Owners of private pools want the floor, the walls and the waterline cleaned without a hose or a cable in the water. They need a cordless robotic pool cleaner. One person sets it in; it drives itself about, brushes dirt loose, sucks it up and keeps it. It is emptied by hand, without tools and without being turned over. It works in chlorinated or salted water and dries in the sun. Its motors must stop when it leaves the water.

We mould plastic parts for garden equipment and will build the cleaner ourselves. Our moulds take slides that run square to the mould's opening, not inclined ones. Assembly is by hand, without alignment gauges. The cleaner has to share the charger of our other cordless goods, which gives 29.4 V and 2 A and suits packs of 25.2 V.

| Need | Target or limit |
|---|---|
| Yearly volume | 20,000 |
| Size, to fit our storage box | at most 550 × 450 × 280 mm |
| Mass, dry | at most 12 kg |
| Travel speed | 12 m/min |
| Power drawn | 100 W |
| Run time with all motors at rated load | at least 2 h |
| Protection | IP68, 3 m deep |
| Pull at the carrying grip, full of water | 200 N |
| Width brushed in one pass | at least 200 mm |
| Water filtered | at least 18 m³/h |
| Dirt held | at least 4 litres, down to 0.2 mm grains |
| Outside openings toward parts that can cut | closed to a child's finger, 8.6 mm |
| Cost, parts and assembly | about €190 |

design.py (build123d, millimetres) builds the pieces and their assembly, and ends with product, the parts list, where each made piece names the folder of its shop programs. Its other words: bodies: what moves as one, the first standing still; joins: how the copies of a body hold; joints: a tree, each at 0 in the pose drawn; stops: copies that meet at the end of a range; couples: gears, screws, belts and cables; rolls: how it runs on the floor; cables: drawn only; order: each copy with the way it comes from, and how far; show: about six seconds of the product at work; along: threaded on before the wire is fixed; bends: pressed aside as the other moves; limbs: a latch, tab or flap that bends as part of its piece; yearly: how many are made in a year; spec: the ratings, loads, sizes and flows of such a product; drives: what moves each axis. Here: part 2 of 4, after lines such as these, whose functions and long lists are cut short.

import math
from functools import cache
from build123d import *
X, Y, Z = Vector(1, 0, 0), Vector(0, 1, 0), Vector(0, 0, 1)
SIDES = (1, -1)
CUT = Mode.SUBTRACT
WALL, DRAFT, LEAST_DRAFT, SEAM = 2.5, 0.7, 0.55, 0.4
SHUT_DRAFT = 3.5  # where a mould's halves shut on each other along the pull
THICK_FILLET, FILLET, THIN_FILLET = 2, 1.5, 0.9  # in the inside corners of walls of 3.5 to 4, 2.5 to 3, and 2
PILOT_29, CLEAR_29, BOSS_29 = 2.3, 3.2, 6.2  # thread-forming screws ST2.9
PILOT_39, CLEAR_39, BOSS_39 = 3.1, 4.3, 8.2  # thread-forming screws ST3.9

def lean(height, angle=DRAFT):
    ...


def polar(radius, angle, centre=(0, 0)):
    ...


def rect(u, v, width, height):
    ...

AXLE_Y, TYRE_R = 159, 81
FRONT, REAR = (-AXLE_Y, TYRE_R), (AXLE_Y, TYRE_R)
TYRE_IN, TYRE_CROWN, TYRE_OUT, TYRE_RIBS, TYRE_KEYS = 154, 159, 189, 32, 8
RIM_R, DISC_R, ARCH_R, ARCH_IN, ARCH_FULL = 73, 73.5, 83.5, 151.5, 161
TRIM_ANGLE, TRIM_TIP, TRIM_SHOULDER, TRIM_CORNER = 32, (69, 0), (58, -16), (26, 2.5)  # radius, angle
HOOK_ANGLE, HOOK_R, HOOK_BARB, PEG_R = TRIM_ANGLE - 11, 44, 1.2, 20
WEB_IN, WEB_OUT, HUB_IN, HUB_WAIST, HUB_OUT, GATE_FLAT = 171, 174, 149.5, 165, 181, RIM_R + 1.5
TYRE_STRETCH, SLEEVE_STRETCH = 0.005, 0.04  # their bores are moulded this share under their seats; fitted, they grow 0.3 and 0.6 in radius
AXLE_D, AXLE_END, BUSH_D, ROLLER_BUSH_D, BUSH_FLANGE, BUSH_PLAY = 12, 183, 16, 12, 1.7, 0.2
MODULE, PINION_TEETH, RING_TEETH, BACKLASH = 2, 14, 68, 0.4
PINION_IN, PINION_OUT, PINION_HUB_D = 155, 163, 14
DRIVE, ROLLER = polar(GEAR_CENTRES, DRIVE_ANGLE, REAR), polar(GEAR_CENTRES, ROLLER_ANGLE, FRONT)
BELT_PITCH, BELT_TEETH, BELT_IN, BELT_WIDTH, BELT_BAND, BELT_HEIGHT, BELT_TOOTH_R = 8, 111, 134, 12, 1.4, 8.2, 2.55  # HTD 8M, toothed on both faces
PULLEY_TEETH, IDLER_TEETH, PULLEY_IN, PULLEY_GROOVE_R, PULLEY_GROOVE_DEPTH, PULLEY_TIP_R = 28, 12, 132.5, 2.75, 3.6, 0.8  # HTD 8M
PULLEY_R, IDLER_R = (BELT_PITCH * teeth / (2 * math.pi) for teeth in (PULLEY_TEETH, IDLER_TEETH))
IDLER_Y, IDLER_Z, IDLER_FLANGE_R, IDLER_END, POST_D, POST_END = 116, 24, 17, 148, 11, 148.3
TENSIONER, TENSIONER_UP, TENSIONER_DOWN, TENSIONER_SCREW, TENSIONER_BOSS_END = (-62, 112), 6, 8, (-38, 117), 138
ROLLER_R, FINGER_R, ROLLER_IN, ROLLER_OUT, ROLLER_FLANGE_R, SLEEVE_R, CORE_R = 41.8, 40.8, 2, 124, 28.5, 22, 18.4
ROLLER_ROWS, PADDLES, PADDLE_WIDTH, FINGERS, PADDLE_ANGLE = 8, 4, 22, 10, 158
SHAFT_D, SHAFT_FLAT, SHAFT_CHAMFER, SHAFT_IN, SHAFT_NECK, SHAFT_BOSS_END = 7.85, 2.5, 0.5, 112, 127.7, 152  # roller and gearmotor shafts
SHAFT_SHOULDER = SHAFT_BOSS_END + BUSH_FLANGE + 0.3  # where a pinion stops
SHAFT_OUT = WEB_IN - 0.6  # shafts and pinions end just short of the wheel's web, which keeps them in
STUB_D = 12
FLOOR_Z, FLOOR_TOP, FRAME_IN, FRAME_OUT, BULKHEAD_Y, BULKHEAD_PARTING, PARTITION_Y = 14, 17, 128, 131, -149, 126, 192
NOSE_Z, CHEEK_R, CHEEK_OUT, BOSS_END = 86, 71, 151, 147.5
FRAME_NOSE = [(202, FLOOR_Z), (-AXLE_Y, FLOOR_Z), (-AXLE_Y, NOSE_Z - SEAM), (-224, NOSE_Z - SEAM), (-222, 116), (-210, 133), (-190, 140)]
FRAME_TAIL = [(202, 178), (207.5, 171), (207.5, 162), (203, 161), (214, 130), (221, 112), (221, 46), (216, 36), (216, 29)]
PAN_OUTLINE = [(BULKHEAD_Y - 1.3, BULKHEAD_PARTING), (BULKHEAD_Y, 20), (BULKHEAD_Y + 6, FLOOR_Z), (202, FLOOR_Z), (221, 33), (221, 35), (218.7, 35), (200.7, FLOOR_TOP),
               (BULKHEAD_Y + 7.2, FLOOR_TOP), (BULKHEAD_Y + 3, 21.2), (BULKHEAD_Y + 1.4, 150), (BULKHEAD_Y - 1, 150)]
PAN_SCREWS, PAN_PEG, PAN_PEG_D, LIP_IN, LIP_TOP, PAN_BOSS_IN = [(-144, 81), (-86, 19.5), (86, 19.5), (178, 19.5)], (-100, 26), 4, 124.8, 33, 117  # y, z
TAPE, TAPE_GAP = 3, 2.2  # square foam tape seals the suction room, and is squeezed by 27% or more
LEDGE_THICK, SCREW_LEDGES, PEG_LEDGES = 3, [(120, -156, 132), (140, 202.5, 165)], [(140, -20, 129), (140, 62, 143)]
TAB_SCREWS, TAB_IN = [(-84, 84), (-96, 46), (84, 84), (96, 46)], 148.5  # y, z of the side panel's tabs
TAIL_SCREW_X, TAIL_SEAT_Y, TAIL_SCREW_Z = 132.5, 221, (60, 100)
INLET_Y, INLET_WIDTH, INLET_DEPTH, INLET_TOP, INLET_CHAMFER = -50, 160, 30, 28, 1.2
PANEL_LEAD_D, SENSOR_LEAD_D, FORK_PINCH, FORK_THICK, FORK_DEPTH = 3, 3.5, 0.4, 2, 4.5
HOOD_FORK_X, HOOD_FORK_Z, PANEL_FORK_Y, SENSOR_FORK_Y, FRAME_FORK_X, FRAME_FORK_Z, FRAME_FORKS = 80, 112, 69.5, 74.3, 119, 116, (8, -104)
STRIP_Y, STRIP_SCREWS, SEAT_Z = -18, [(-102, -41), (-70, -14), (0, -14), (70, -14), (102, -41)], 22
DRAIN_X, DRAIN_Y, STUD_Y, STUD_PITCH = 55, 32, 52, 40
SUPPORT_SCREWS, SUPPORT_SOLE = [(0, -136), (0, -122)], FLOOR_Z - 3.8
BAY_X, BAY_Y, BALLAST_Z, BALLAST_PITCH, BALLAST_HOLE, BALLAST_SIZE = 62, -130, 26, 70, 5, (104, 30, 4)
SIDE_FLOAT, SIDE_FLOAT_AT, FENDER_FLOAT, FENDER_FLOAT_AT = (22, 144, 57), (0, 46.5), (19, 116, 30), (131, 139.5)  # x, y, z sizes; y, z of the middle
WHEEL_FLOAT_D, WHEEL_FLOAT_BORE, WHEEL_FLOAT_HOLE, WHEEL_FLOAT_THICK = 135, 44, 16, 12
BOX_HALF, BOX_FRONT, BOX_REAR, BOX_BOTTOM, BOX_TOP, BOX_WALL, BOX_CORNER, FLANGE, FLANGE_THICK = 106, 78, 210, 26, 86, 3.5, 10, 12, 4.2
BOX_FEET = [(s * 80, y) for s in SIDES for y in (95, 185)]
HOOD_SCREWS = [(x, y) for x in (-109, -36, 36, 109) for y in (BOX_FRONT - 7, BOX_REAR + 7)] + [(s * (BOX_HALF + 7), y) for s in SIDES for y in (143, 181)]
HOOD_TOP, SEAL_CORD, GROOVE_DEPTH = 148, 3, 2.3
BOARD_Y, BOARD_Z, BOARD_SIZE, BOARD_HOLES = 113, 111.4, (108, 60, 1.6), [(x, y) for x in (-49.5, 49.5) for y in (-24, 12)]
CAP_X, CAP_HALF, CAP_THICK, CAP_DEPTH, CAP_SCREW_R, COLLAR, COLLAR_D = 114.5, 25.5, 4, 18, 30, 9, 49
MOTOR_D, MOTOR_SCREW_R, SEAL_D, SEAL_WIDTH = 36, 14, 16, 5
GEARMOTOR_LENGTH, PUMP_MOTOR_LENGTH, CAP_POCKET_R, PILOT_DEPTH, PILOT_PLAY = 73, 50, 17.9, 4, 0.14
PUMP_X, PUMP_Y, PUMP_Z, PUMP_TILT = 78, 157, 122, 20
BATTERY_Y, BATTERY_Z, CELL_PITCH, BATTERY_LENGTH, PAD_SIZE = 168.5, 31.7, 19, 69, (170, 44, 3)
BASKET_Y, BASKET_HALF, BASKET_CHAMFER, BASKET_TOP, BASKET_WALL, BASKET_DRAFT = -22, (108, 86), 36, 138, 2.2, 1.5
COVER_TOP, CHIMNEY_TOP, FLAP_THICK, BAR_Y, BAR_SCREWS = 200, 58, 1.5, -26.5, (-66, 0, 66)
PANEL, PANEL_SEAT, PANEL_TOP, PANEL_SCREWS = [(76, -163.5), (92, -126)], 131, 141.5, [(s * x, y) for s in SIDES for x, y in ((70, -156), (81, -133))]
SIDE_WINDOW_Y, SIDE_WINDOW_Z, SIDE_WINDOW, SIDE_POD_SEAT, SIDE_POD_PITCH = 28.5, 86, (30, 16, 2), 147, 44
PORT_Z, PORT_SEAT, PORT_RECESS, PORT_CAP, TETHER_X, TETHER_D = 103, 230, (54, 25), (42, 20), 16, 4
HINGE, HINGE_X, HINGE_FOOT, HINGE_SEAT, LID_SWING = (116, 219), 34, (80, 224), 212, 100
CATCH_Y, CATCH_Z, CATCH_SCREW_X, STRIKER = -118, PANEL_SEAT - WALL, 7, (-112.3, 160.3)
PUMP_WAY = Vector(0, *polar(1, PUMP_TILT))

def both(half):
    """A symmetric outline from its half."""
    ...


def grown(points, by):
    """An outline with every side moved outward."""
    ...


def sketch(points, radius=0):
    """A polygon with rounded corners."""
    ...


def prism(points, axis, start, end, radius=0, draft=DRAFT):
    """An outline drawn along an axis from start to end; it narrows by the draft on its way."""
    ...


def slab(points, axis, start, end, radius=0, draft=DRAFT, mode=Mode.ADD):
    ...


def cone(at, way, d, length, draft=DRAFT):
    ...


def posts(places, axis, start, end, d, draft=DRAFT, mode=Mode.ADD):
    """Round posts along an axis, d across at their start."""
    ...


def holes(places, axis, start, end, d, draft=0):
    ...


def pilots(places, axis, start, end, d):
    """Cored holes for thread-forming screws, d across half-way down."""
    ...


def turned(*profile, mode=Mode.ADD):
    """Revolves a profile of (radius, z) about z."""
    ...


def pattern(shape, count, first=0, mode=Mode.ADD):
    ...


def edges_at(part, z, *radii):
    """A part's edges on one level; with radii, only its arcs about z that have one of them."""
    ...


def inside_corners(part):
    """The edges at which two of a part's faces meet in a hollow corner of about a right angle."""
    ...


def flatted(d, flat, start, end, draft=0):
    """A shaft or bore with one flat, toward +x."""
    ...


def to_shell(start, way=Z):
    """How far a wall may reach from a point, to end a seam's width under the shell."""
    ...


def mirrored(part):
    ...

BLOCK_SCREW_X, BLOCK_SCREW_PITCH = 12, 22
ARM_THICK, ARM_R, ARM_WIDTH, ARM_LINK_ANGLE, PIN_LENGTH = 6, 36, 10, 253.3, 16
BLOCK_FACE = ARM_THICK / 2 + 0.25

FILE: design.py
def make_hinge_block():
    seat, face = HINGE_SEAT - HINGE[1], BLOCK_FACE
    with BuildPart() as block:
        slab([(-15.5, seat - 1), (15.5, seat - 1), (3, 3), (-3, 3)], Z, face, face + 3, draft=0)
        slab(rect(0, seat - 1.5, 32, 3.1), Z, face, BLOCK_SCREW_X + 4.5, draft=LEAST_DRAFT)
        posts([(0, 0)], Z, face, PIN_LENGTH - face, 9)
        holes([(0, 0)], Z, face, PIN_LENGTH - face, 3.97)
        holes([(s * BLOCK_SCREW_PITCH / 2, BLOCK_SCREW_X) for s in SIDES], Y, seat - 4, seat + 1, CLEAR_29)
    return block.part


CATCH_THICK, CATCH_WIDTH, CATCH_R, CATCH_FOOT, CATCH_PRELOAD = 0.8, 24, 3.2, 10, 2.5
CATCH_RUNS, CATCH_BENDS = (14.2, 26.7, 3.6, 5), (90, 55, -100)


def make_lid_catch():
    """A leaf spring whose nose presses on the lid's striker ribs; its first bend is formed CATCH_PRELOAD degrees further than it sits. Without friction
    it holds the lid shut with 1.5 N m and lets go at 3.5, against 0.9 from the lid's float. Its foot lies on z = 0."""
    radius, at, heading, edges = CATCH_R + CATCH_THICK / 2, Vector(-CATCH_FOOT, CATCH_THICK / 2), 0, ([], [])

    def faces(point, angle):
        return [point + Vector(*polar(CATCH_THICK / 2, angle + 90 * s)) for s in SIDES]

    for run, bend in zip(CATCH_RUNS, (*CATCH_BENDS, 0)):
        end = at + Vector(*polar(run, heading))
        for side, a, b in zip(edges, faces(at, heading), faces(end, heading)):
            side.append(Edge.make_line(a, b))
        at = end
        if bend:
            left = math.copysign(90, bend)
            centre = end + Vector(*polar(radius, heading + left))
            arc = [(centre + Vector(*polar(radius, heading + bend * f - left)), heading + bend * f) for f in (0, 0.5, 1)]
            for side, points in zip(edges, zip(*(faces(*p) for p in arc))):
                side.append(Edge.make_three_point_arc(*points))
            at, heading = arc[-1]
    ends = [Edge.make_line(edges[0][k] @ u, edges[1][k] @ u) for k, u in ((0, 0), (-1, 1))]
    with BuildPart() as catch:
        extrude(Plane.YZ * Face(Wire(edges[0] + edges[1] + ends)), CATCH_WIDTH / 2, both=True)
        holes([(s * CATCH_SCREW_X, 0) for s in SIDES], Z, 0, CATCH_THICK, CLEAR_29)
    return catch.part


PORT_NUT, PORT_CAP_DEPTH = 2, 5.5


def make_port_cap():
    """One end is a tab for the finger; at the other a pull-through stud keeps it on the tail panel."""
    floor, tether = -PORT_NUT, [(TETHER_X, 0)]
    with BuildPart() as cap:
        slab(rect(0, 0, *PORT_CAP), Z, PORT_CAP_DEPTH, PORT_CAP_DEPTH + 2, PORT_CAP[1] / 2 - 0.5, 10)
        turned((5.9, 0), (8, 0), (8.1, PORT_CAP_DEPTH), (5.9, PORT_CAP_DEPTH))
        posts(tether, Z, PORT_CAP_DEPTH, floor - WALL, TETHER_D, 0)
        posts(tether, Z, floor - WALL, floor - WALL - 1.8, TETHER_D + 1.4, 30)
    return cap.part


# ---------------------------------------------------------------- wheels, belts and roller

def involute(teeth, root, tip, thick, z):
    """The outline of a 20 degree spur gear whose teeth are `thick` on the pitch circle; one points along +x."""
    pitch, pressure = MODULE * teeth / 2, math.radians(20)
    base = pitch * math.cos(pressure)

    def flank(r, tooth, side):
        roll = math.acos(min(base / r, 1))
        half = thick / (2 * pitch) + math.tan(pressure) - pressure - math.tan(roll) + roll
        return Vector(*polar(r, 360 * tooth / teeth + side * math.degrees(half)), z)

    low, edges = max(root, base), []
    for k in range(teeth):
        rising, falling = ([flank(r, k, side) for r in (low, (low + tip) / 2, tip)] for side in (-1, 1))
        edges += [Edge.make_three_point_arc(*rising), Edge.make_line(rising[2], falling[2]), Edge.make_three_point_arc(*falling[::-1])]
        gap = [falling[0], *([flank(root, k, 1), flank(root, k + 1, -1)] if root < base else []), flank(low, k + 1, -1)]
        edges += [Edge.make_line(a, b) for a, b in zip(gap, gap[1:])]
    return Wire(edges)


def pulley(teeth, start, end):
    """Teeth for the belt, with round grooves and tips; one groove lies along +x. They narrow by the draft from start to end."""
    tip = BELT_PITCH * teeth / (2 * math.pi) - BELT_BAND / 2
    with BuildSketch(Plane((0, 0, start), x_dir=X, z_dir=Z if end > start else -Z)) as outline:
        Circle(tip)
        with PolarLocations(tip - PULLEY_GROOVE_DEPTH + PULLEY_GROOVE_R, teeth):
            Circle(PULLEY_GROOVE_R, mode=CUT)
        fillet([v for v in outline.vertices() if math.hypot(v.X, v.Y) > tip - 0.01], PULLEY_TIP_R)
    return Solid.extrude_taper(outline.sketch.face(), Z * (end - start), LEAST_DRAFT)


def tyre_seat(stretch=0.0):
    """The rim's outside with its keys, which is also the tyre's bore."""
    r, flange = (radius * (1 - stretch) for radius in (RIM_R, RIM_R + 2.5))
    with BuildPart() as seat:
        turned((0, TYRE_IN), (flange, TYRE_IN), (flange - lean(1.5, 2), TYRE_IN + 1.5), (r, TYRE_IN + 1.5), (r - lean(33.5), TYRE_OUT), (0, TYRE_OUT))
        pattern(prism(rect(r, 0, 3, 3.4), Z, TYRE_IN + 1.5, TYRE_OUT - 8), TYRE_KEYS)
    return seat.part


def make_wheel():
    """Rim, inner ring gear, belt pulley and hub in one moulding."""
    pitch, ease = MODULE * RING_TEETH / 2, lean(WEB_IN - TYRE_IN)
    tip = PULLEY_R - BELT_BAND / 2
    with BuildPart() as wheel:
        add(tyre_seat())
        add(Solid.make_loft([involute(RING_TEETH, pitch - 1.3 - e, pitch + 2.4 - e, MODULE * math.pi / 2 + BACKLASH / 2 - 2.1 * e + ease, z) for e, z in ((0, TYRE_IN), (ease, WEB_IN))], True), mode=CUT)
        turned((0, WEB_OUT), (RIM_R - 3.1, WEB_OUT), (RIM_R - 2.9, TYRE_OUT), (0, TYRE_OUT), mode=CUT)
        add(pulley(PULLEY_TEETH, HUB_IN, PULLEY_IN))
        turned((0, PULLEY_IN), (29.2, PULLEY_IN), (28.9, HUB_IN), (0, HUB_IN), mode=CUT)
        turned((tip - 2.4, PULLEY_IN), (tip + 1, PULLEY_IN), (tip + 1, PULLEY_IN + 2.4), mode=CUT)  # leads the pulley into the belt
        turned((0, HUB_IN), (tip + 0.3, HUB_IN), (36.4, HUB_IN + 0.4), (37.4, WEB_IN), (0, WEB_IN))
        turned((0, HUB_IN + 3), (33.5, HUB_IN + 3), (34.5, WEB_OUT), (0, WEB_OUT), mode=CUT)
        posts([(0, 0)], Z, HUB_IN + 3, WEB_OUT, 22.4)
        fillet(edges_at(wheel, WEB_OUT, RIM_R - 3.1) + edges_at(wheel, WEB_IN, 37.4) + edges_at(wheel, HUB_IN + 3) + edges_at(wheel, HUB_IN, 28.9), FILLET)
        fillet(edges_at(wheel, WEB_OUT, 34.5), FILLET + WEB_OUT - WEB_IN)
        with BuildPart():  # closes the ring gear's gaps toward the web with a round
            turned((pitch + 2.4 - ease - FILLET, WEB_IN - FILLET), (pitch + 3, WEB_IN - FILLET), (pitch + 3, WEB_IN), (pitch + 2.4 - ease - FILLET, WEB_IN))
            with Locations((0, 0, WEB_IN - FILLET)):
                Torus(pitch + 2.4 - ease - FILLET, FILLET, mode=CUT)
        slab(rect(GATE_FLAT + 2, 0, 4, 40), Z, TYRE_IN, TYRE_IN + 1.5, draft=0, mode=CUT)  # keeps the gate's vestige off the tyre
        posts([(0, 0)], Z, WEB_OUT, HUB_OUT, 21)
        pattern(prism(rect(22.4, 0, 26, 2.2), Z, HUB_IN + 3, WEB_OUT), 6, HOOK_ANGLE + 30)
        turned((0, HUB_IN), (BUSH_D / 2, HUB_IN), (BUSH_D / 2, HUB_IN + 9), (7.4, HUB_IN + 9.6), (7.2, HUB_WAIST), (7.4, HUB_OUT - 9.6), (BUSH_D / 2, HUB_OUT - 9), (BUSH_D / 2, HUB_OUT), (0, HUB_OUT), mode=CUT)
        pattern(prism(rect(HOOK_R + 2.5, 0, 5, 14), Z, WEB_IN - 1, WEB_OUT + 1, 1.5, 0), 6, HOOK_ANGLE, CUT)
    return wheel.part


def make_tyre():
    with BuildPart() as tyre:
        turned((70, TYRE_IN), (TYRE_R - 2.8, TYRE_IN), (TYRE_R, TYRE_CROWN), (TYRE_R - lean(24), TYRE_OUT - 6), (TYRE_R - 1.7, TYRE_OUT - 1.8), (TYRE_R - 4, TYRE_OUT), (70, TYRE_OUT))
        with BuildPart(mode=Mode.PRIVATE) as groove:
            slab([(TYRE_R - 3.6, -3), (TYRE_R + 2, -5), (TYRE_R + 2, 5), (TYRE_R - 3.6, 3)], Z, TYRE_OUT, TYRE_IN)
            fillet(groove.edges().sort_by(SortBy.LENGTH)[-4:].sort_by(Axis.X)[:2], 2)
        pattern(groove.part, TYRE_RIBS, 180 / TYRE_RIBS, CUT)
        add(tyre_seat(TYRE_STRETCH), mode=CUT)
    return tyre.part


DISC_FACE, PEG_D = TYRE_OUT + WALL, 3
PEGS = [polar(PEG_R, TRIM_ANGLE - 35 + 120 * k) for k in range(3)]


HOOK_LEAN = lean(DISC_FACE - WEB_IN, SHUT_DRAFT) - lean(DISC_FACE - WEB_IN)  # a hook's root stands so much further out, to follow its window


def hook_windows():
    """Each ends in its barb's holding face, 65 degrees from the axle: the disc takes some 50 N to prise off."""
    low, high = (WEB_IN - 0.05 + lean(r, 25) for r in (-4, 2))
    ramp = prism([(HOOK_R - 4, low), (HOOK_R + 2, high), (HOOK_R + 2, DISC_FACE), (HOOK_R - 4, DISC_FACE)], Y, -6, 6, draft=0)
    window = prism(rect(HOOK_R + HOOK_LEAN - 2, 0, 4.8, 10.8), Z, DISC_FACE, WEB_IN - 2, draft=SHUT_DRAFT).intersect(ramp).solids()[0]
    return [window.rotate(Axis.Z, HOOK_ANGLE + 120 * k) for k in range(3)]


def pry_notch():  # for a screwdriver's blade, behind the rim
    return prism(rect(DISC_R, 0, 5.6, 8), Z, TYRE_OUT, TYRE_OUT + 1, draft=0).rotate(Axis.Z, HOOK_ANGLE)


def make_wheel_disc():
    hook = [(HOOK_R - HOOK_BARB, TYRE_OUT), (HOOK_R - HOOK_BARB, WEB_IN - 1.2), (HOOK_R + 0.4, WEB_IN - 4.5), (HOOK_R + 1.6, WEB_IN - 4.5), (HOOK_R + 2.3 + 0.88 * HOOK_LEAN, TYRE_OUT)]
    with BuildPart() as disc:
        turned((0, TYRE_OUT), (DISC_R, TYRE_OUT), (DISC_R - 0.1, DISC_FACE - 0.6), (DISC_R - 0.8, DISC_FACE + 0.3), (DISC_R - 2, DISC_FACE + 0.3), (DISC_R - 2.5, DISC_FACE), (0, DISC_FACE))
        turned((RIM_R - 5, TYRE_OUT), (RIM_R - 3.1, TYRE_OUT), (RIM_R - 3.3, TYRE_OUT - 4), (RIM_R - 4.8, TYRE_OUT - 4))  # spigot
        # Three snap hooks, each with its window under the trim
        with BuildPart(mode=Mode.PRIVATE) as one:
            slab(hook, Y, -5, 5, draft=0)
            slab(rect(HOOK_R, 0, 10, 8), Z, TYRE_OUT, WEB_IN - 4.5, mode=Mode.INTERSECT)
        pattern(one.part, 3, HOOK_ANGLE)
        add(hook_windows(), mode=CUT)
        holes(PEGS, Z, TYRE_OUT, DISC_FACE, PEG_D + 0.2)
        add(pry_notch(), mode=CUT)
    return disc.part


WHEEL_FLOAT_HOLES = [polar(HOOK_R + 1, HOOK_ANGLE + 120 * k) for k in range(3)]


def make_wheel_float():  # under the rear discs, beside the battery's weight
    with BuildPart() as ring:
        posts([(0, 0)], Z, 0, WHEEL_FLOAT_THICK, WHEEL_FLOAT_D, 0)
        holes([(0, 0)], Z, 0, WHEEL_FLOAT_THICK, WHEEL_FLOAT_BORE)
        holes(WHEEL_FLOAT_HOLES, Z, 0, WHEEL_FLOAT_THICK, WHEEL_FLOAT_HOLE)
    return ring.part


def star(corners):
    return [polar(r, TRIM_ANGLE + angle + 120 * k) for k in range(3) for r, angle in corners]


def make_wheel_trim(staked=True):
    """The three-armed trim; its pegs pass through the disc and are heat staked."""
    outline, top, head_d, head = star([TRIM_SHOULDER, TRIM_TIP, TRIM_CORNER]), DISC_FACE + 3.5, 5, 1.2
    with BuildPart() as trim:
        loft([Plane.XY.offset(DISC_FACE) * sketch(outline), Plane.XY.offset(top) * sketch(grown(outline, -2.6))], ruled=True)
        facet = star([(41, -19), (42, -12), (15, -8), (12, 30)])
        loft([Plane.XY.offset(top) * sketch(facet), Plane.XY.offset(top + 1) * sketch(grown(facet, -1))], ruled=True)
        slab(grown(outline, -4.2), Z, DISC_FACE, top - 2, draft=0, mode=CUT)
        posts(PEGS, Z, top - 2, TYRE_OUT, PEG_D + 2 * lean(top - 2 - TYRE_OUT))
        if staked:
            posts(PEGS, Z, TYRE_OUT, TYRE_OUT - head, head_d, 0)
        else:
            posts(PEGS, Z, TYRE_OUT, TYRE_OUT - head * (head_d / PEG_D) ** 2 * 1.03, PEG_D)
    return trim.part


def flanged_bush(bore, outside, length):
    """The flange stands on z = 0 and the barrel points down. Each flange is shut in by the next piece on its shaft."""
    r, big = bore / 2, outside / 2 + 0.04
    with BuildPart() as bush:
        turned((r, BUSH_FLANGE - 0.4), (r + 0.4, BUSH_FLANGE), (big + 2, BUSH_FLANGE), (big + 2, 0), (big, 0), (big, 0.5 - length), (big - 0.4, -length), (r + 0.3, -length), (r, 0.3 - length))
    return bush.part


def make_wheel_bush():
    return flanged_bush(AXLE_D, BUSH_D, 8)


def make_roller_bush():  # for roller and gearmotor shafts; its bore closes to 8 as it is pressed in
    return flanged_bush(8.1, ROLLER_BUSH_D, 8)


AXLE_HEAD_R, AXLE_HEAD_Z, AXLE_ROOT_D, AXLE_PRESS, AXLE_THREAD, AXLE_HOLE = 8.2, FRAME_IN - 4, 13, 0.08, 14, 17
JOURNAL_R = (AXLE_D - BUSH_PLAY) / 2
AXLE_SEAT = [((d + AXLE_PRESS) / 2, z) for d, z in ((AXLE_ROOT_D, FRAME_IN), (AXLE_ROOT_D, FRAME_IN + 7.8), (AXLE_D, BOSS_END - 7.8), (AXLE_D, BOSS_END - 1))]
AXLE_PROFILE = [(0, AXLE_HEAD_Z), (AXLE_HEAD_R - 0.5, AXLE_HEAD_Z), (AXLE_HEAD_R, AXLE_HEAD_Z + 0.5), (AXLE_HEAD_R, FRAME_IN), *AXLE_SEAT,
                (JOURNAL_R, BOSS_END - 0.3), (JOURNAL_R, AXLE_END - 0.6), (JOURNAL_R - 0.6, AXLE_END), (0, AXLE_END)]


def make_axle():
    with BuildPart() as axle:
        turned(*AXLE_PROFILE)
        turned((0, AXLE_END), (3, AXLE_END), (3, AXLE_END - AXLE_THREAD), (2.5, AXLE_END - AXLE_THREAD), (2.5, AXLE_END - AXLE_HOLE), (0, AXLE_END - AXLE_HOLE - 1.5), mode=CUT)  # M6
    return axle.part


def make_pinion():  # for drives and rollers; the flat bears over the hub's whole length, with 14 MPa at the rated torque
    pitch = MODULE * PINION_TEETH / 2
    tip = pitch + MODULE
    with BuildPart() as pinion:
        extrude(Face(involute(PINION_TEETH, pitch - 2.4, tip, MODULE * math.pi / 2 - BACKLASH / 2, PINION_IN)), PINION_OUT - PINION_IN, dir=Z)
        turned((tip - 2, PINION_OUT), (tip + 1, PINION_OUT), (tip + 1, PINION_OUT - 1.5), mode=CUT)  # leads the wheel's ring gear on
        turned((0, PINION_OUT), (0, PINION_IN + 3), (9.7, PINION_IN + 3), (9.8, PINION_OUT), mode=CUT)
        posts([(0, 0)], Z, PINION_IN, SHAFT_OUT, PINION_HUB_D + 0.4)
        posts([(0, 0)], Z, PINION_IN, SHAFT_SHOULDER, PINION_HUB_D, 0)
        add(flatted(SHAFT_D - 0.05, SHAFT_FLAT - 0.02, SHAFT_SHOULDER, SHAFT_OUT), mode=CUT)
    return pinion.part


SHAFT_FLATS = [(SHAFT_IN, SHAFT_NECK), (SHAFT_SHOULDER, SHAFT_OUT)]


def make_roller_shaft():
    r = SHAFT_D / 2
    with BuildPart() as shaft:
        turned((0, SHAFT_IN), (r - SHAFT_CHAMFER, SHAFT_IN), (r, SHAFT_IN + SHAFT_CHAMFER), (r, SHAFT_OUT - SHAFT_CHAMFER), (r - SHAFT_CHAMFER, SHAFT_OUT), (0, SHAFT_OUT))
        for start, end in SHAFT_FLATS:
            slab(rect(SHAFT_FLAT + 2, 0, 4, 10), Z, start, end, draft=0, mode=CUT)
    return shaft.part


IDLER_IN, IDLER_WEB = FRAME_OUT + 0.3, 139.5


def make_idler():
    bore, shoulder = POST_D / 2 + 0.15, BELT_IN + BELT_WIDTH + 0.4
    with BuildPart() as idler:
        add(pulley(IDLER_TEETH, shoulder, IDLER_IN))
        posts([(0, 0)], Z, shoulder, IDLER_END, 2 * IDLER_FLANGE_R, 0)
        fillet(idler.faces().filter_by(Plane.XY).sort_by(Axis.Z)[1].inner_wires()[0].edges(), shoulder - BELT_IN - BELT_WIDTH)  # as large as the belt's edge allows
        turned((0, IDLER_IN), (bore + 0.1, IDLER_IN), (bore - 0.1, IDLER_END), (0, IDLER_END), mode=CUT)
        for face, floor in ((IDLER_IN, IDLER_WEB - 1), (IDLER_END, IDLER_WEB + 1)):  # cored from both faces
            turned((7.3, face), (9.4, face), (9.3, floor), (7.4, floor), mode=CUT)
            fillet(edges_at(idler, floor), THIN_FILLET)
    return idler.part


def slot(centre, width, below, above, start, end, draft=0):
    """Cuts an upright slot along x, which reaches so far below and above a place."""
    y, z = centre
    slab(rect(y, z + (above - below) / 2, width, width + below + above), X, start, end, width / 2 - 0.1, draft, CUT)


TENSIONER_IN = FRAME_IN - 3


def make_tensioner():
    """Slides on the inside of a frame and covers the slot that its post passes. One screw clamps it, in the rearward slot; with two slots it serves both sides."""
    reach, rise = (screw - post for screw, post in zip(TENSIONER_SCREW, TENSIONER))
    with BuildPart() as slider:
        slab(rect(0, -1, 2 * reach + 16, 38), X, FRAME_IN, TENSIONER_IN, 6, 0)
        posts([(0, 0)], X, FRAME_IN, POST_END, POST_D + 2 * lean(FRAME_OUT - FRAME_IN))
        holes([(0, 0)], X, TENSIONER_IN, POST_END - 12.5, 6.5, DRAFT)
        pilots([(0, 0)], X, POST_END, POST_END - 12.5, PILOT_39)
        for s in SIDES:
            slot((s * reach, rise), CLEAR_39, TENSIONER_UP, TENSIONER_DOWN, TENSIONER_IN, FRAME_IN)
    return slider.part


# The wheels that the belt runs round, clockwise: centre, pitch radius (negative where the belt's back runs on it) and teeth
BELT_WHEELS = [(REAR, PULLEY_R, PULLEY_TEETH), ((IDLER_Y, IDLER_Z), IDLER_R, IDLER_TEETH), ((-IDLER_Y, IDLER_Z), IDLER_R, IDLER_TEETH),
               (FRONT, PULLEY_R, PULLEY_TEETH), (TENSIONER, -IDLER_R, IDLER_TEETH)]


def belt_run():
    """The belt's pitch line: (centre, radius, from angle, to angle) for each wheel."""
    leaves = [math.degrees(math.atan2(b[1] - a[1], b[0] - a[0]) + math.acos((r - s) / math.dist(a, b))) for (a, r, _), (b, s, _) in zip(BELT_WHEELS, BELT_WHEELS[1:] + BELT_WHEELS[:1])]
    return [(centre, r, start, start - (start - end) % math.copysign(360, r)) for (centre, r, _), start, end in zip(BELT_WHEELS, leaves[-1:] + leaves, leaves)]


def belt_line(offset):
    arcs = [[Vector(*polar(r + offset, a, centre)) for a in (start, (start + end) / 2, end)] for centre, r, start, end in belt_run()]
    return Wire([edge for arc, after in zip(arcs, arcs[1:] + arcs[:1]) for edge in (Edge.make_three_point_arc(*arc), Edge.make_line(arc[2], after[0]))])


BELT_LENGTH = belt_line(0).length
BELT_STEP = BELT_LENGTH / BELT_TEETH
FIRST_TOOTH = math.radians(belt_run()[0][2] - 90) * PULLEY_R  # along the belt, to the tooth on top of the rear pulley


def belt_turns():
    """How far each of the belt's wheels is turned, to stand in its teeth."""
    along, turns, arcs = 0, [], belt_run()
    for (centre, r, start, end), (after, next_r, next_start, _), (*_, teeth) in zip(arcs, arcs[1:] + arcs[:1], BELT_WHEELS):
        ahead, pitch = (FIRST_TOOTH + BELT_STEP / 2 * (r < 0) - along) % BELT_STEP, 360 / teeth
        turns.append((start - math.degrees(ahead / r) + pitch / 2) % pitch - pitch / 2)
        along += math.radians(start - end) * r + math.dist(polar(r, end, centre), polar(next_r, next_start, after))
    return turns


_, REAR_IDLER_TURN, FRONT_IDLER_TURN, FRONT_LEAD, TENSIONER_TURN = belt_turns()


def make_belt():
    line, height = belt_line(0), BELT_HEIGHT / 2
    steps = [(FIRST_TOOTH + k * BELT_STEP / 2) / BELT_LENGTH % 1 for k in range(2 * BELT_TEETH)]
    root = math.sqrt(height * (2 * BELT_TOOTH_R - height))
    tooth = Face(Wire([Edge.make_three_point_arc((root, 0), (0, height), (-root, 0)), Edge.make_line((-root, 0), (root, 0))]))
    with BuildPart() as belt:
        with BuildSketch(Plane.XY.offset(BELT_IN)):
            add(Face(belt_line(BELT_BAND / 2), [belt_line(-BELT_BAND / 2)]))
            add([tooth.moved(Plane(line.position_at(u), x_dir=line.tangent_at(u) * -(-1) ** k, z_dir=Z).location) for k, u in enumerate(steps)])
        extrude(amount=BELT_WIDTH, dir=Z)
    return belt.part


def sleeve_seat(stretch=0.0):
    """The core's outside with its keys, which is also the sleeve's bore."""
    length = ROLLER_OUT - ROLLER_IN
    with BuildPart() as seat:
        posts([(0, 0)], Z, ROLLER_OUT, ROLLER_IN, 2 * CORE_R * (1 - stretch), LEAST_DRAFT)
        pattern(prism(rect(CORE_R - 1, 0, 4.4, 3.6), Z, ROLLER_OUT, ROLLER_OUT - length * 0.6, draft=LEAST_DRAFT), 4, 22.5)
    return seat.part


CAP_SEAT, CORE_BORE, CORE_BEARING, FLANGE_SLOT_R = SHAFT_IN - 0.5, CORE_R - 2.4, 15, 24.2
ROLLER_VENT_R, ROLLER_VENT_D = 10.4, 4  # the hollow core floods and drains through its cap, so that no air lifts the nose


def make_roller_core():
    end = ROLLER_OUT + WALL
    with BuildPart() as core:
        add(sleeve_seat())
        posts([(0, 0)], Z, ROLLER_OUT, end, 2 * ROLLER_FLANGE_R, 0)
        holes([(0, 0)], Z, end, ROLLER_IN + WALL, 2 * CORE_BORE, LEAST_DRAFT)
        posts([(0, 0)], Z, ROLLER_IN + WALL, CORE_BEARING, STUB_D + 5.4)
        fillet(edges_at(core, ROLLER_IN + WALL), FILLET)
        holes([(0, 0)], Z, ROLLER_IN, CORE_BEARING, STUB_D + 0.4, LEAST_DRAFT)
        pattern(prism(rect(CORE_BORE, 0, 3.6, 3), Z, end, ROLLER_OUT - 6), 4, 22.5, CUT)
        with BuildSketch(Plane.XY.offset(ROLLER_OUT)):  # slots in the flange
            for k in range(4):
                SlotArc(Edge.make_circle(FLANGE_SLOT_R, start_angle=90 * k + 50, end_angle=90 * k + 85), 3.6)
        extrude(amount=WALL, mode=CUT)
    return core.part


def make_roller_cap():
    end = ROLLER_OUT + WALL
    with BuildPart() as cap:
        posts([(0, 0)], Z, end, CAP_SEAT, 2 * CORE_BORE + 0.06, LEAST_DRAFT)
        pattern(prism(rect(CORE_BORE - 0.2, 0, 3.6, 2.9), Z, end, ROLLER_OUT - 6), 4, 22.5)
        holes([(0, 0)], Z, CAP_SEAT, ROLLER_OUT, 2 * CORE_BORE - 4.4, DRAFT)
        posts([(0, 0)], Z, SHAFT_NECK, CAP_SEAT, PINION_HUB_D + 0.4, 1)
        fillet(edges_at(cap, ROLLER_OUT), THIN_FILLET)
        pattern(prism(rect(10, 0, 9, 1.8), Z, ROLLER_OUT, CAP_SEAT + 1), 4, 22.5)
        pattern(cone((ROLLER_VENT_R, 0, ROLLER_OUT), Z, ROLLER_VENT_D, WALL), 4, -22.5, CUT)
        add(flatted(SHAFT_D - 0.05, SHAFT_FLAT - 0.02, CAP_SEAT, SHAFT_NECK), mode=CUT)
    return cap.part


def make_roller_sleeve():
    length, root = ROLLER_OUT - ROLLER_IN, SLEEVE_R - 1.5
    with BuildPart() as sleeve:
        posts([(0, 0)], Z, ROLLER_IN, ROLLER_OUT, 2 * SLEEVE_R, 0)
        fins, step = [], (length - 5) / PADDLES
        for row in range(ROLLER_ROWS):
            first = ROLLER_IN + 0.3 + (PADDLE_WIDTH + 0.8) / 2 + (step - PADDLE_WIDTH + 3.6) * (row % 2)
            paddles = [prism(rect(0, first + step * k, 2.2, PADDLE_WIDTH + 0.8), X, root, ROLLER_R, draft=1.3) for k in range(PADDLES)]
            centres = [ROLLER_IN + length * (k + 0.5) / FINGERS for k in range(FINGERS)]
            fingers = [prism([polar(3.6, 50 + a, (0, z)) for a in (-19, 19, 161, 199)], X, root, FINGER_R, draft=1).rotate(Axis.Z, 180 / ROLLER_ROWS) for z in centres]
            fins += [fin.rotate(Axis.Z, 360 * row / ROLLER_ROWS) for fin in paddles + fingers]
        add(fins)
        add(sleeve_seat(SLEEVE_STRETCH), mode=CUT)
    return sleeve.part

def make_roller_support():
    """The thin blade between the roller's halves, with a stub axle to each side and a foot under the floor."""
    y, z = ROLLER
    heel = [(BULKHEAD_Y + 4.2, SUPPORT_SOLE), (-116, SUPPORT_SOLE), (-116, FLOOR_Z), (BULKHEAD_Y + 5.5, FLOOR_Z), (BULKHEAD_Y - 0.5, 20)]
    with BuildPart() as support:
        with BuildSketch(Plane.YZ):
            with Locations(ROLLER):
                Circle(SLEEVE_R - 1)
            add(sketch([(y, z - 12), (BULKHEAD_Y - 3, SUPPORT_SOLE), *heel[1:], (BULKHEAD_Y - 0.7, 44), (y, z + 14)]))
        extrude(amount=ROLLER_IN - 0.3, both=True)
        for s in SIDES:
            posts([ROLLER], X, 0, s * 14, STUB_D, LEAST_DRAFT)
            holes([ROLLER], X, s * 14, s * 1.5, STUB_D - 5, DRAFT)
            slab([*heel, (BULKHEAD_Y - 0.55, 26), (BULKHEAD_Y - 3.8, 26), (BULKHEAD_Y - 3.8, 18.2)], X, 0, s * 8.7, draft=LEAST_DRAFT)
        holes(SUPPORT_SCREWS, Z, SUPPORT_SOLE - 1, FLOOR_Z + 1, CLEAR_39)
    return support.part


# ---------------------------------------------------------------- chassis, but for the frames' cheeks

STUDS = [(s * DRAIN_X + side * STUD_PITCH / 2, STUD_Y) for s in SIDES for side in SIDES]
BALLAST_SCREWS = [(s * BAY_X + side * BALLAST_PITCH / 2, BAY_Y) for s in SIDES for side in SIDES]


@cache
def bulkhead_top():
    """From left to right, a tape's gap under the shell and the control panel's tray."""
    tray, step = PANEL_SEAT - WALL - TAPE_GAP, 88
    half = [(step, tray), *((x, min(to_shell((x, BULKHEAD_Y + s * TAPE / 2, 0)) for s in SIDES) + SEAM - TAPE_GAP) for x in (step + 0.2 + FILLET / 2, *range(93, FRAME_IN + 1, 5)))]
    half.insert(1, (step + 0.2, half[1][1] - FILLET / 2))  # a chamfer, opposite the shell's fillet
    return [*half[::-1], *((-x, z) for x, z in half)]


def partition_edge():
    """From left to right, a tape's gap round the dry box."""
    top, foot, corner = BOX_TOP - FLANGE_THICK - SEAM, BOX_BOTTOM - TAPE_GAP, 4
    side = BOX_HALF + TAPE_GAP - lean(BOX_TOP - top, 1)
    half = [(side, top), (side - lean(top - foot - corner, 1), foot + corner), (side - lean(top - foot, 1) - corner, foot)]
    return [*half, *((-x, z) for x, z in half[::-1])]


GUIDE_LEAD, GUIDE_PLAY, GUIDE_Z, GUIDE_TOP, GUIDE_PITCH = 6, 0.5, 34, 50, (110, 64)


def basket_guides():
    """Two ribs at each wall of the basket, with ramps that lead it onto the collar."""
    for k in range(4):
        face = BASKET_HALF[k % 2] - lean(BASKET_TOP - GUIDE_Z, BASKET_DRAFT) + GUIDE_PLAY
        back = face + GUIDE_LEAD + 1.5
        ramp = prism([(face - 0.2, FLOOR_TOP), (face, GUIDE_Z), (face + GUIDE_LEAD, GUIDE_TOP), (back, GUIDE_TOP), (back + 0.4, FLOOR_TOP)], Y, -2, 2, draft=0)
        rib = ramp.intersect(prism(rect(face, 0, 40, 2.2), Z, FLOOR_TOP, GUIDE_TOP, draft=LEAST_DRAFT)).solids()[0]
        yield from (rib.moved(Pos(0, BASKET_Y, 0) * Rot(0, 0, 90 * k) * Pos(0, s * GUIDE_PITCH[1 - k % 2] / 2, 0)) for s in SIDES)


def pan_side_holes(s):
    """What the frame's screws and peg enter, and the core of the pillar under the uppermost screw."""
    (y, z), (peg_y, peg_z) = PAN_SCREWS[0], PAN_PEG
    return [*(cone((s * FRAME_IN, *p), -X * s, PILOT_39 + 0.1, FRAME_IN - PAN_BOSS_IN + 1, LEAST_DRAFT) for p in PAN_SCREWS),
            prism(rect(peg_y, peg_z, PAN_PEG_D + 2, PAN_PEG_D + 0.1), X, s * FRAME_IN, s * (LIP_IN - 1), 1, 0),
            prism([(y - 2.2, z - 4), (y + 2.2, z - 4), (y + 2.2, FLOOR_TOP - 1), (y - 2.2, FLOOR_TOP + 3.6)], X, s * FRAME_IN, s * (PAN_BOSS_IN + WALL), 1)]


def make_floor_pan():
    with BuildPart() as pan:
        slab(PAN_OUTLINE, X, -FRAME_IN, FRAME_IN, draft=0)
        fillet([edge for edge in pan.edges().filter_by(Axis.X) if (round(edge.center().Y, 1), round(edge.center().Z, 1)) in PAN_OUTLINE[7:10]], 2 * FILLET)
        # The bulkhead ends under the shell and the control panel's tray
        slab([*bulkhead_top(), (-FRAME_IN, 160), (FRAME_IN, 160)], Y, -155, -140, draft=0, mode=CUT)
        # Lips that the frames are screwed to
        for s in SIDES:
            with BuildPart(mode=Mode.PRIVATE) as lip:
                slab([(BULKHEAD_Y + 1.5, 90), (BULKHEAD_Y + 2, 20), (BULKHEAD_Y + 7, 16), (201.5, 16), (218.5, LIP_TOP), (-131, LIP_TOP), (-134, 90)], X, s * FRAME_IN, s * (LIP_IN - 1), draft=0)
                slab([(s * 120, 10), (s * (LIP_IN - 0.15), 10), (s * (LIP_IN + 0.7), 95), (s * 120, 95)], Y, -160, 230, draft=0, mode=CUT)
            add(lip.part)
        # The partition stands round the dry box, under the pump duct's wall
        with BuildPart(mode=Mode.PRIVATE) as partition:
            slab(rect(0, PARTITION_Y, 2 * FRAME_IN + 4, 3.6), Z, FLOOR_TOP, BOX_TOP + FLANGE_THICK, draft=LEAST_DRAFT)
            slab(rect(0, PARTITION_Y, 2 * FRAME_IN, 10), Z, FLOOR_TOP, 100, draft=0, mode=Mode.INTERSECT)
            slab(partition_edge(), Y, 180, 200, draft=0, mode=CUT)
            slab(rect(0, PARTITION_Y, 2 * (BOX_HALF + FLANGE + SEAM + 0.2), 10), Z, 100, BOX_TOP - FLANGE_THICK - SEAM, mode=CUT)
        add(partition.part)
        fillet([edge for edge in inside_corners(pan.part) if abs(edge.center().X) < LIP_IN + 1 and edge.center().Z < BOX_TOP - 10], FILLET)
        # Bosses for the frames' screws
        for s in SIDES:
            bosses = [prism(rect(s * (PAN_BOSS_IN + FRAME_IN - 1) / 2, y, FRAME_IN - PAN_BOSS_IN - 1, BOSS_39), Z, z + BOSS_39 / 2, FLOOR_TOP, draft=-LEAST_DRAFT) for y, z in PAN_SCREWS]
            with BuildPart(mode=Mode.PRIVATE) as pillar:  # the uppermost boss grows out of the bulkhead
                add(bosses[0])
                slab([(BULKHEAD_Y + 0.5, 95), (BULKHEAD_Y + 1.5, 20.5), (BULKHEAD_Y + 7, 15), (-130, 15), (-130, 95)], X, -FRAME_IN, FRAME_IN, draft=0, mode=Mode.INTERSECT)
            add([pillar.part, *bosses[1:]])
            add(pan_side_holes(s), mode=CUT)
        # Inlet with its collar, drains and the ribs under the floor
        slab(rect(0, INLET_Y, INLET_WIDTH + 5, INLET_DEPTH + 5), Z, FLOOR_TOP, INLET_TOP, 6.5)
        chamfer(pan.faces().filter_by(Plane.XY).filter_by_position(Axis.Z, INLET_TOP - 0.01, INLET_TOP + 0.01).edges(), INLET_CHAMFER)
        slab(rect(0, INLET_Y, INLET_WIDTH + 5, INLET_DEPTH + 5), Z, FLOOR_Z, 10, 6.5, 5)
        slab(rect(0, INLET_Y, INLET_WIDTH + 0.4, INLET_DEPTH + 0.4), Z, 10, INLET_TOP, 4, mode=CUT)
        add([prism(rect(s * DRAIN_X + 15 * k, DRAIN_Y, 12, 22), Z, FLOOR_Z, FLOOR_TOP, 3, 0) for s in SIDES for k in (-1.5, -0.5, 0.5, 1.5)], mode=CUT)
        holes(STUDS, Z, FLOOR_Z, FLOOR_TOP, 4)
        add([prism(rect(20 * k + 10, y, 2, length), Z, FLOOR_Z, FLOOR_Z - 2, draft=5) for k in range(-6, 6) for y, length in ((-107, 62), (128, 130))])
        # Seats and guides for the basket; the seat round the collar seals the inlet
        add([prism(rect(s * 60, y, 40, 2), Z, FLOOR_TOP, SEAT_Z) for s in SIDES for y in (-90, 10)])
        with BuildPart():
            slab(rect(0, INLET_Y, INLET_WIDTH + 14, INLET_DEPTH + 14), Z, FLOOR_TOP, SEAT_Z, 11)
            slab(rect(0, INLET_Y, INLET_WIDTH + 10, INLET_DEPTH + 10), Z, SEAT_Z, FLOOR_TOP, 9, mode=CUT)
        fillet([edge for edge in edges_at(pan, FLOOR_TOP) if abs(edge.center().X) < INLET_WIDTH / 2 + 8 and abs(edge.center().Y - INLET_Y) < INLET_DEPTH / 2 + 8], THIN_FILLET)
        add(list(basket_guides()))
        # Bosses for the ballast, the roller's support and the guide strip
        posts(BALLAST_SCREWS, Z, FLOOR_TOP, BALLAST_Z, BOSS_39)
        pilots(BALLAST_SCREWS, Z, BALLAST_Z, BALLAST_Z - 10, PILOT_39)
        posts(SUPPORT_SCREWS, Z, FLOOR_TOP, 26.5, BOSS_39)
        pilots(SUPPORT_SCREWS, Z, FLOOR_Z, 26.5, PILOT_39)
        posts(STRIP_SCREWS, Z, FLOOR_TOP, SEAT_Z - 0.5, BOSS_29)
        pilots(STRIP_SCREWS, Z, FLOOR_Z, SEAT_Z, PILOT_29)
        holes(BOX_FEET, Z, FLOOR_Z, FLOOR_TOP, CLEAR_39)
    return pan.part


def boss_ribs(centre, end, angles):
    for angle in angles:
        add(prism([(8, FRAME_OUT), (19, FRAME_OUT), (8, end - 3)], Y, -1, 1, draft=0).intersect(prism(rect(12, 0, 20, 2), Z, FRAME_OUT, end)).solids()[0].rotate(Axis.Z, angle).moved(on_axle(1, centre)))


def on_axle(side, centre, turn=0):
    """The place of a piece whose z runs outward along a cross axis through y, z."""
    return Plane((0, *centre), x_dir=Y * side, z_dir=X * side).location * Rot(0, 0, turn)


GROMMET_HOLE = 16  # a lead's plug goes through it
KEEPER_R, KEEPER_ANGLES = 42, (75, 40, -40)


@cache
def frame_top():
    """From nose to tail, a tape's gap under the shell."""
    return [(y, min(to_shell((x, y, 0)) for x in (FRAME_IN, FRAME_OUT)) + SEAM - TAPE_GAP) for y in range(-160, 191, 14)]


def fork_slot(d, at, mouth, along):
    """Cuts the slot for a lead that runs through a point: it opens toward `mouth`, with a lead-in."""
    half, flare = (d - FORK_PINCH) / 2, FORK_DEPTH - 0.8
    outline = both([(half - lean(d / 2), -d / 2), (half + lean(flare), flare), (half + 0.5, FORK_DEPTH)])
    add(prism(outline, Y, -FORK_THICK, FORK_THICK, draft=0).moved(Plane(at, x_dir=along.cross(mouth), z_dir=mouth).location), mode=CUT)


@cache
def side_frame():
    idlers = [(s * IDLER_Y, IDLER_Z) for s in SIDES]
    with BuildPart() as frame:
        # The cheek beside the roller shields the front pulley
        with BuildPart(mode=Mode.PRIVATE) as cheek:
            posts([FRONT], X, FRAME_IN, CHEEK_OUT, 2 * CHEEK_R)
            holes([FRONT], X, CHEEK_OUT, FRAME_OUT, 2 * CHEEK_R - 5, DRAFT)
            fillet(cheek.faces().filter_by(Plane.YZ).sort_by(Axis.X)[1].edges(), FILLET)
            slab([(-240, 0), (-AXLE_Y - 8, 0), (-AXLE_Y + 3, 40), (-AXLE_Y + 3, NOSE_Z - 0.3), (-240, NOSE_Z - 0.3)], X, FRAME_IN, CHEEK_OUT, mode=Mode.INTERSECT)
        slab([*FRAME_NOSE, *frame_top(), *FRAME_TAIL], X, FRAME_IN, FRAME_OUT, draft=0)
        add(cheek.part)
        for centres, end, d in (([FRONT, REAR], BOSS_END, 18.6), ([DRIVE, ROLLER], SHAFT_BOSS_END, 17.2)):
            posts(centres, X, FRAME_OUT, end, d)
            fillet(frame.edges(Select.LAST).filter_by(GeomType.CIRCLE).group_by(Axis.X)[0], FILLET)
        for axle in (FRONT, REAR):
            boss_ribs(axle, BOSS_END, (60, 120, 240, 300))
        posts(idlers, X, FRAME_OUT, POST_END, POST_D)
        posts([TENSIONER_SCREW], X, FRAME_OUT, TENSIONER_BOSS_END, BOSS_39)
        # Keepers hold the belt open in its loop while a wheel's pulley enters it
        keeper = prism(rect(KEEPER_R, 0, 2, 14), Z, FRAME_OUT, BELT_IN + 9)
        add([keeper.moved(on_axle(1, axle, angle)) for a in KEEPER_ANGLES for axle, angle in ((REAR, a), (FRONT, 180 - a))])
        # A pilot in the motor cap's pocket sets the bush on the motor's axis, and a peg in the pan's slot clocks the frame
        pilot, face = CAP_POCKET_R - PILOT_PLAY, CAP_X + CAP_THICK
        with BuildPart(mode=Mode.PRIVATE) as ring:
            root, tip = pilot + lean(FRAME_IN - face), pilot - lean(PILOT_DEPTH)
            turned((root, FRAME_IN), (tip, face - PILOT_DEPTH + 0.8), (tip - 0.8, face - PILOT_DEPTH), (tip - 2, face - PILOT_DEPTH), (tip - 2.2, FRAME_IN))
            slab(rect(0, -pilot, 3, 8), Z, face - PILOT_DEPTH, FRAME_IN, mode=CUT)  # drains the pocket
            to_tab = math.degrees(math.atan2(TAB_SCREWS[-1][1] - DRIVE[1], TAB_SCREWS[-1][0] - DRIVE[0]))
            add(prism(rect(pilot, 0, 8, 6), Z, face - PILOT_DEPTH, FRAME_IN).rotate(Axis.Z, to_tab), mode=CUT)  # passes the pin that cores a tab's boss
        add(ring.part.moved(on_axle(1, DRIVE)))
        inside = frame.faces().filter_by(Plane.YZ).filter_by_position(Axis.X, FRAME_IN - 0.1, FRAME_IN + 0.1)[0]
        fillet([edge for wire in inside.inner_wires() for edge in wire.edges()], THIN_FILLET)
        posts([PAN_PEG], X, FRAME_IN, LIP_IN, PAN_PEG_D, 2)
        posts(TAB_SCREWS, X, FRAME_OUT, TAB_IN, BOSS_29 + 0.6)
        for x, y, z in SCREW_LEDGES + PEG_LEDGES:
            root, tip = (FRAME_OUT, x + 5.5) if x > FRAME_OUT else (FRAME_IN, x - 5.5)
            slab(rect(y - 2, z - LEDGE_THICK / 2, 14, LEDGE_THICK + 0.14), X, root, tip, draft=LEAST_DRAFT)
            if (x, y, z) in SCREW_LEDGES:
                slab([(root, z - 1), (tip, z - 1), (root, z - 11)], Y, y - 8.7, y - 6.2, draft=0)  # gusset
        add([prism(rect(TAIL_SEAT_Y - 5.5, z, 11, 8.4), X, FRAME_OUT, TAIL_SCREW_X + 4.3, draft=LEAST_DRAFT) for z in TAIL_SCREW_Z])
        with BuildPart(mode=Mode.PRIVATE) as bore:
            turned((0, FRAME_IN), *((r - AXLE_PRESS / 2, z) for r, z in AXLE_SEAT[:-1]), (AXLE_D / 2, BOSS_END), (0, BOSS_END))
        add([bore.part.moved(on_axle(1, centre)) for centre in (FRONT, REAR)], mode=CUT)
        holes([DRIVE, ROLLER], X, SHAFT_BOSS_END, SHAFT_BOSS_END - 9, ROLLER_BUSH_D)
        holes([DRIVE, ROLLER], X, SHAFT_BOSS_END, FRAME_IN, ROLLER_BUSH_D - 0.8, DRAFT)
        slot(TENSIONER, POST_D + 0.3, TENSIONER_DOWN, TENSIONER_UP, FRAME_IN, FRAME_OUT)
        pilots([TENSIONER_SCREW], X, FRAME_IN, TENSIONER_BOSS_END, PILOT_39)
        holes(idlers, X, FRAME_IN, POST_END - 12.5, 6.5, DRAFT)
        pilots(idlers, X, POST_END, POST_END - 12.5, PILOT_39)
        holes(PAN_SCREWS, X, FRAME_IN, FRAME_OUT, CLEAR_39)
        pilots(TAB_SCREWS, X, TAB_IN, TAB_IN - 8, PILOT_29)
        holes(TAB_SCREWS, X, FRAME_IN, TAB_IN - 10, 3.4, DRAFT)
        holes([(SIDE_WINDOW_Y, SIDE_WINDOW_Z)], X, FRAME_IN, FRAME_OUT, GROMMET_HOLE)
        add([cone((x, y, z + 1), -Z, CLEAR_39, LEDGE_THICK + 2, 0) for x, y, z in SCREW_LEDGES + PEG_LEDGES], mode=CUT)
        holes([(TAIL_SCREW_X, z) for z in TAIL_SCREW_Z], Y, TAIL_SEAT_Y, TAIL_SEAT_Y - 11, PILOT_39)
    return frame.part


def make_left_frame():
    with BuildPart() as frame:
        add(side_frame())
        for y in FRAME_FORKS:
            slab(rect(y, FRAME_FORK_Z, FORK_THICK + 0.2, 8), X, FRAME_IN, FRAME_FORK_X - FORK_DEPTH)
            fork_slot(PANEL_LEAD_D, (FRAME_FORK_X, y, FRAME_FORK_Z), -X, Y)
    return frame.part


def make_right_frame():
    return mirrored(side_frame())


def make_guide_strip():
    """A soft comb behind the inlet; its wings lead the dirt in."""
    (wing_x, wing_y), (corner_x, corner_y) = STRIP_SCREWS[-1], STRIP_SCREWS[-2]
    with BuildPart() as strip:
        slab(both([(corner_x + 2.2, corner_y + 6), (wing_x + 8.5, wing_y + 0.7), (wing_x - 0.5, wing_y - 10), (corner_x - 2.9, corner_y - 8)]), Z, FLOOR_Z, FLOOR_Z - 3, 1, 0)
        teeth = [prism(rect(9 * k, STRIP_Y - 2.4, 8, 2.2), Z, FLOOR_Z - 3, 2, draft=2) for k in range(-7, 8)]
        slant = math.degrees(math.atan2(wing_y - corner_y, wing_x - corner_x))
        for s in SIDES:
            wing = Pos(s * corner_x, corner_y, 0) * Rot(0, 0, s * slant)
            teeth += [prism(rect(s * (8 + 9 * k), -6.4, 8, 2.2), Z, FLOOR_Z - 3, 2, draft=2).moved(wing) for k in range(5)]
        add(teeth)
        holes(STRIP_SCREWS, Z, FLOOR_Z, FLOOR_Z - 3, CLEAR_29)
    return strip.part


def make_drain_flap():
    """Hangs under the floor on two pull-through studs; the pumps suck it shut."""
    thick = FLOOR_TOP - FLOOR_Z
    with BuildPart() as flap:
        slab(rect(0, -16.5, 66, 43), Z, 0, -FLAP_THICK, 4, 0)
        studs = [(s * STUD_PITCH / 2, 0) for s in SIDES]
        posts(studs, Z, 0, thick, 4, 0)
        posts(studs, Z, thick, thick + 1.8, 5.4, 30)
    return flap.part


def make_ballast():
    length, width, thick = BALLAST_SIZE
    with BuildPart() as plate:
        slab(rect(0, 0, length, width), Z, 0, thick, 3, 0)
        holes([(s * BALLAST_PITCH / 2, 0) for s in SIDES], Z, 0, thick, BALLAST_HOLE)
    return plate.part


def foam_block(size):
    with BuildPart() as block:
        Box(*size)
    return block.part


def make_side_float():
    return foam_block(SIDE_FLOAT)


def make_fender_float():
    return foam_block(FENDER_FLOAT)


# ---------------------------------------------------------------- dry box, motor caps and pumps

def box_plan(out):
    """The dry box's outline, grown by `out`, and its corner radius."""
    return rect(0, (BOX_FRONT + BOX_REAR) / 2, 2 * (BOX_HALF + out), BOX_REAR - BOX_FRONT + 2 * out), BOX_CORNER + out


def box_slab(out, start, end, draft=0, mode=Mode.ADD):
    outline, radius = box_plan(out)
    slab(outline, Z, start, end, min(radius, 8) if out > 6 else radius, draft, mode)


def drive_place(side):
    return on_axle(side, DRIVE) * Pos(0, 0, CAP_X)


def pump_place(side):
    return Plane((side * PUMP_X, PUMP_Y, PUMP_Z), x_dir=X, z_dir=PUMP_WAY).location


CAP_SCREWS = [polar(CAP_SCREW_R, 45 + 90 * k) for k in range(4)]
MOTOR_SCREWS = [polar(MOTOR_SCREW_R, 90 * k) for k in range(4)]


def collar_drum(length):
    return cone((0, 0, 0), -Z, COLLAR_D, length, -DRAFT)


def collar_bosses(length):
    with BuildPart() as bosses:
        posts(CAP_SCREWS, Z, 0, -length, BOSS_29 + 0.2, -DRAFT)
        pattern(prism(rect(26, 0, 5, 2.6), Z, -length, 0), 4, 45)
    return bosses.part


def collar(length):
    """The seat for a motor cap; its face lies on z = 0."""
    with BuildPart() as seat:
        add([collar_drum(length), collar_bosses(length)])
    return seat.part


def collar_holes(depth):
    return [cone((0, 0, 0), -Z, 40.5, COLLAR + 6), *(cone((*p, 0), -Z, PILOT_29 + 0.06, depth, LEAST_DRAFT) for p in CAP_SCREWS)]


@cache
def box_room():
    with BuildPart() as room:
        box_slab(-BOX_WALL, BOX_TOP, BOX_BOTTOM + BOX_WALL, 1)
        fillet(room.faces().sort_by(Axis.Z)[0].edges(), 3)
    return room.part


def make_dry_box():
    floor, rim = BOX_BOTTOM + BOX_WALL, BOX_TOP - FLANGE_THICK
    with BuildPart() as box:
        box_slab(0, BOX_TOP, BOX_BOTTOM, 1)
        fillet(box.faces().sort_by(Axis.Z)[0].edges(), 6)
        box_slab(FLANGE, BOX_TOP, rim, 1)
        fillet(box.faces().filter_by(Plane.XY).sort_by(Axis.Z)[1].inner_wires()[0].edges(), THICK_FILLET)
        add([collar_drum(COLLAR + 1.5).moved(drive_place(s)) for s in SIDES])
        fillet(box.edges(Select.NEW), FILLET)
        add([collar_bosses(COLLAR + 1.5).moved(drive_place(s)) for s in SIDES])
        add(box_room(), mode=CUT)
        add([hole.moved(drive_place(s)) for s in SIDES for hole in collar_holes(9.7)], mode=CUT)
        with BuildPart(mode=CUT):  # the groove for the seal
            box_slab(2, BOX_TOP, BOX_TOP - GROOVE_DEPTH)
            box_slab(-2, BOX_TOP, BOX_TOP - GROOVE_DEPTH, mode=CUT)
        holes(HOOD_SCREWS, Z, rim, BOX_TOP, CLEAR_39)
        posts(BOX_FEET, Z, BOX_BOTTOM, FLOOR_TOP, BOSS_39 + 0.2)
        pilots(BOX_FEET, Z, FLOOR_TOP, FLOOR_TOP + 10.6, PILOT_39)
        # Fences round the battery
        slab(rect(0, BATTERY_Y - BATTERY_LENGTH / 2 - 1.4, 170, 2.2), Z, floor, 42)
        fillet(box.faces().filter_by(Plane.XY).filter_by_position(Axis.Z, floor - 0.1, floor + 0.1)[0].inner_wires()[0].edges(), THIN_FILLET)
        add([prism(rect(x, BATTERY_Y + BATTERY_LENGTH / 2 + 2.3, 2.2, 4.4), Z, floor, 60) for x in (-70, 0, 70)])
        add([prism(rect(s * (5 * CELL_PITCH + 1.6), BATTERY_Y, 2.2, 44), Z, floor, 46) for s in SIDES])
    return box.part


def make_box_seal():
    outline, radius = box_plan(0)
    path = sketch(outline, radius).outer_wire()
    with BuildPart() as seal:
        with BuildSketch(Plane(path.position_at(0), z_dir=path.tangent_at(0))):
            Circle(SEAL_CORD / 2)
        sweep(path=path)
    return seal.part


def tower(wall):
    """The hood's raised front, whose rear face leans with the pumps."""
    with BuildPart() as body:
        box_slab(-wall, BOX_TOP, HOOD_TOP - wall, 1)
        split(bisect_by=Plane(pump_place(0) * Pos(0, 0, -COLLAR - wall)), keep=Keep.BOTTOM)
        fillet(edges_at(body, HOOD_TOP - wall), THICK_FILLET)
    return body.part


SEAT_SPIGOT, SEAT_FLANGE = 44.4, 53


def pump_windows():
    centre = (pump_place(0) * Pos(0, 0, -COLLAR)).position
    size = SEAT_SPIGOT + 0.8, (SEAT_SPIGOT + 1.2) * PUMP_WAY.Y
    return [prism(rect(s * PUMP_X, centre.Z, *size), Y, centre.Y + 10, centre.Y - 14, 12) for s in SIDES]


def make_pump_seat():  # bonded into the hood, whose mould has no leaning slide
    with BuildPart() as seat:
        add(collar(COLLAR))
        slab(rect(0, 0, SEAT_FLANGE, SEAT_FLANGE), Z, -COLLAR, WALL - COLLAR, 5, 1)
        slab(rect(0, 0, SEAT_SPIGOT, SEAT_SPIGOT), Z, -COLLAR, -COLLAR - 1, 14, 1)
        add(collar_holes(7.3), mode=CUT)
    return seat.part


BOARD_POSTS = [(x, BOARD_Y + y) for x, y in BOARD_HOLES]
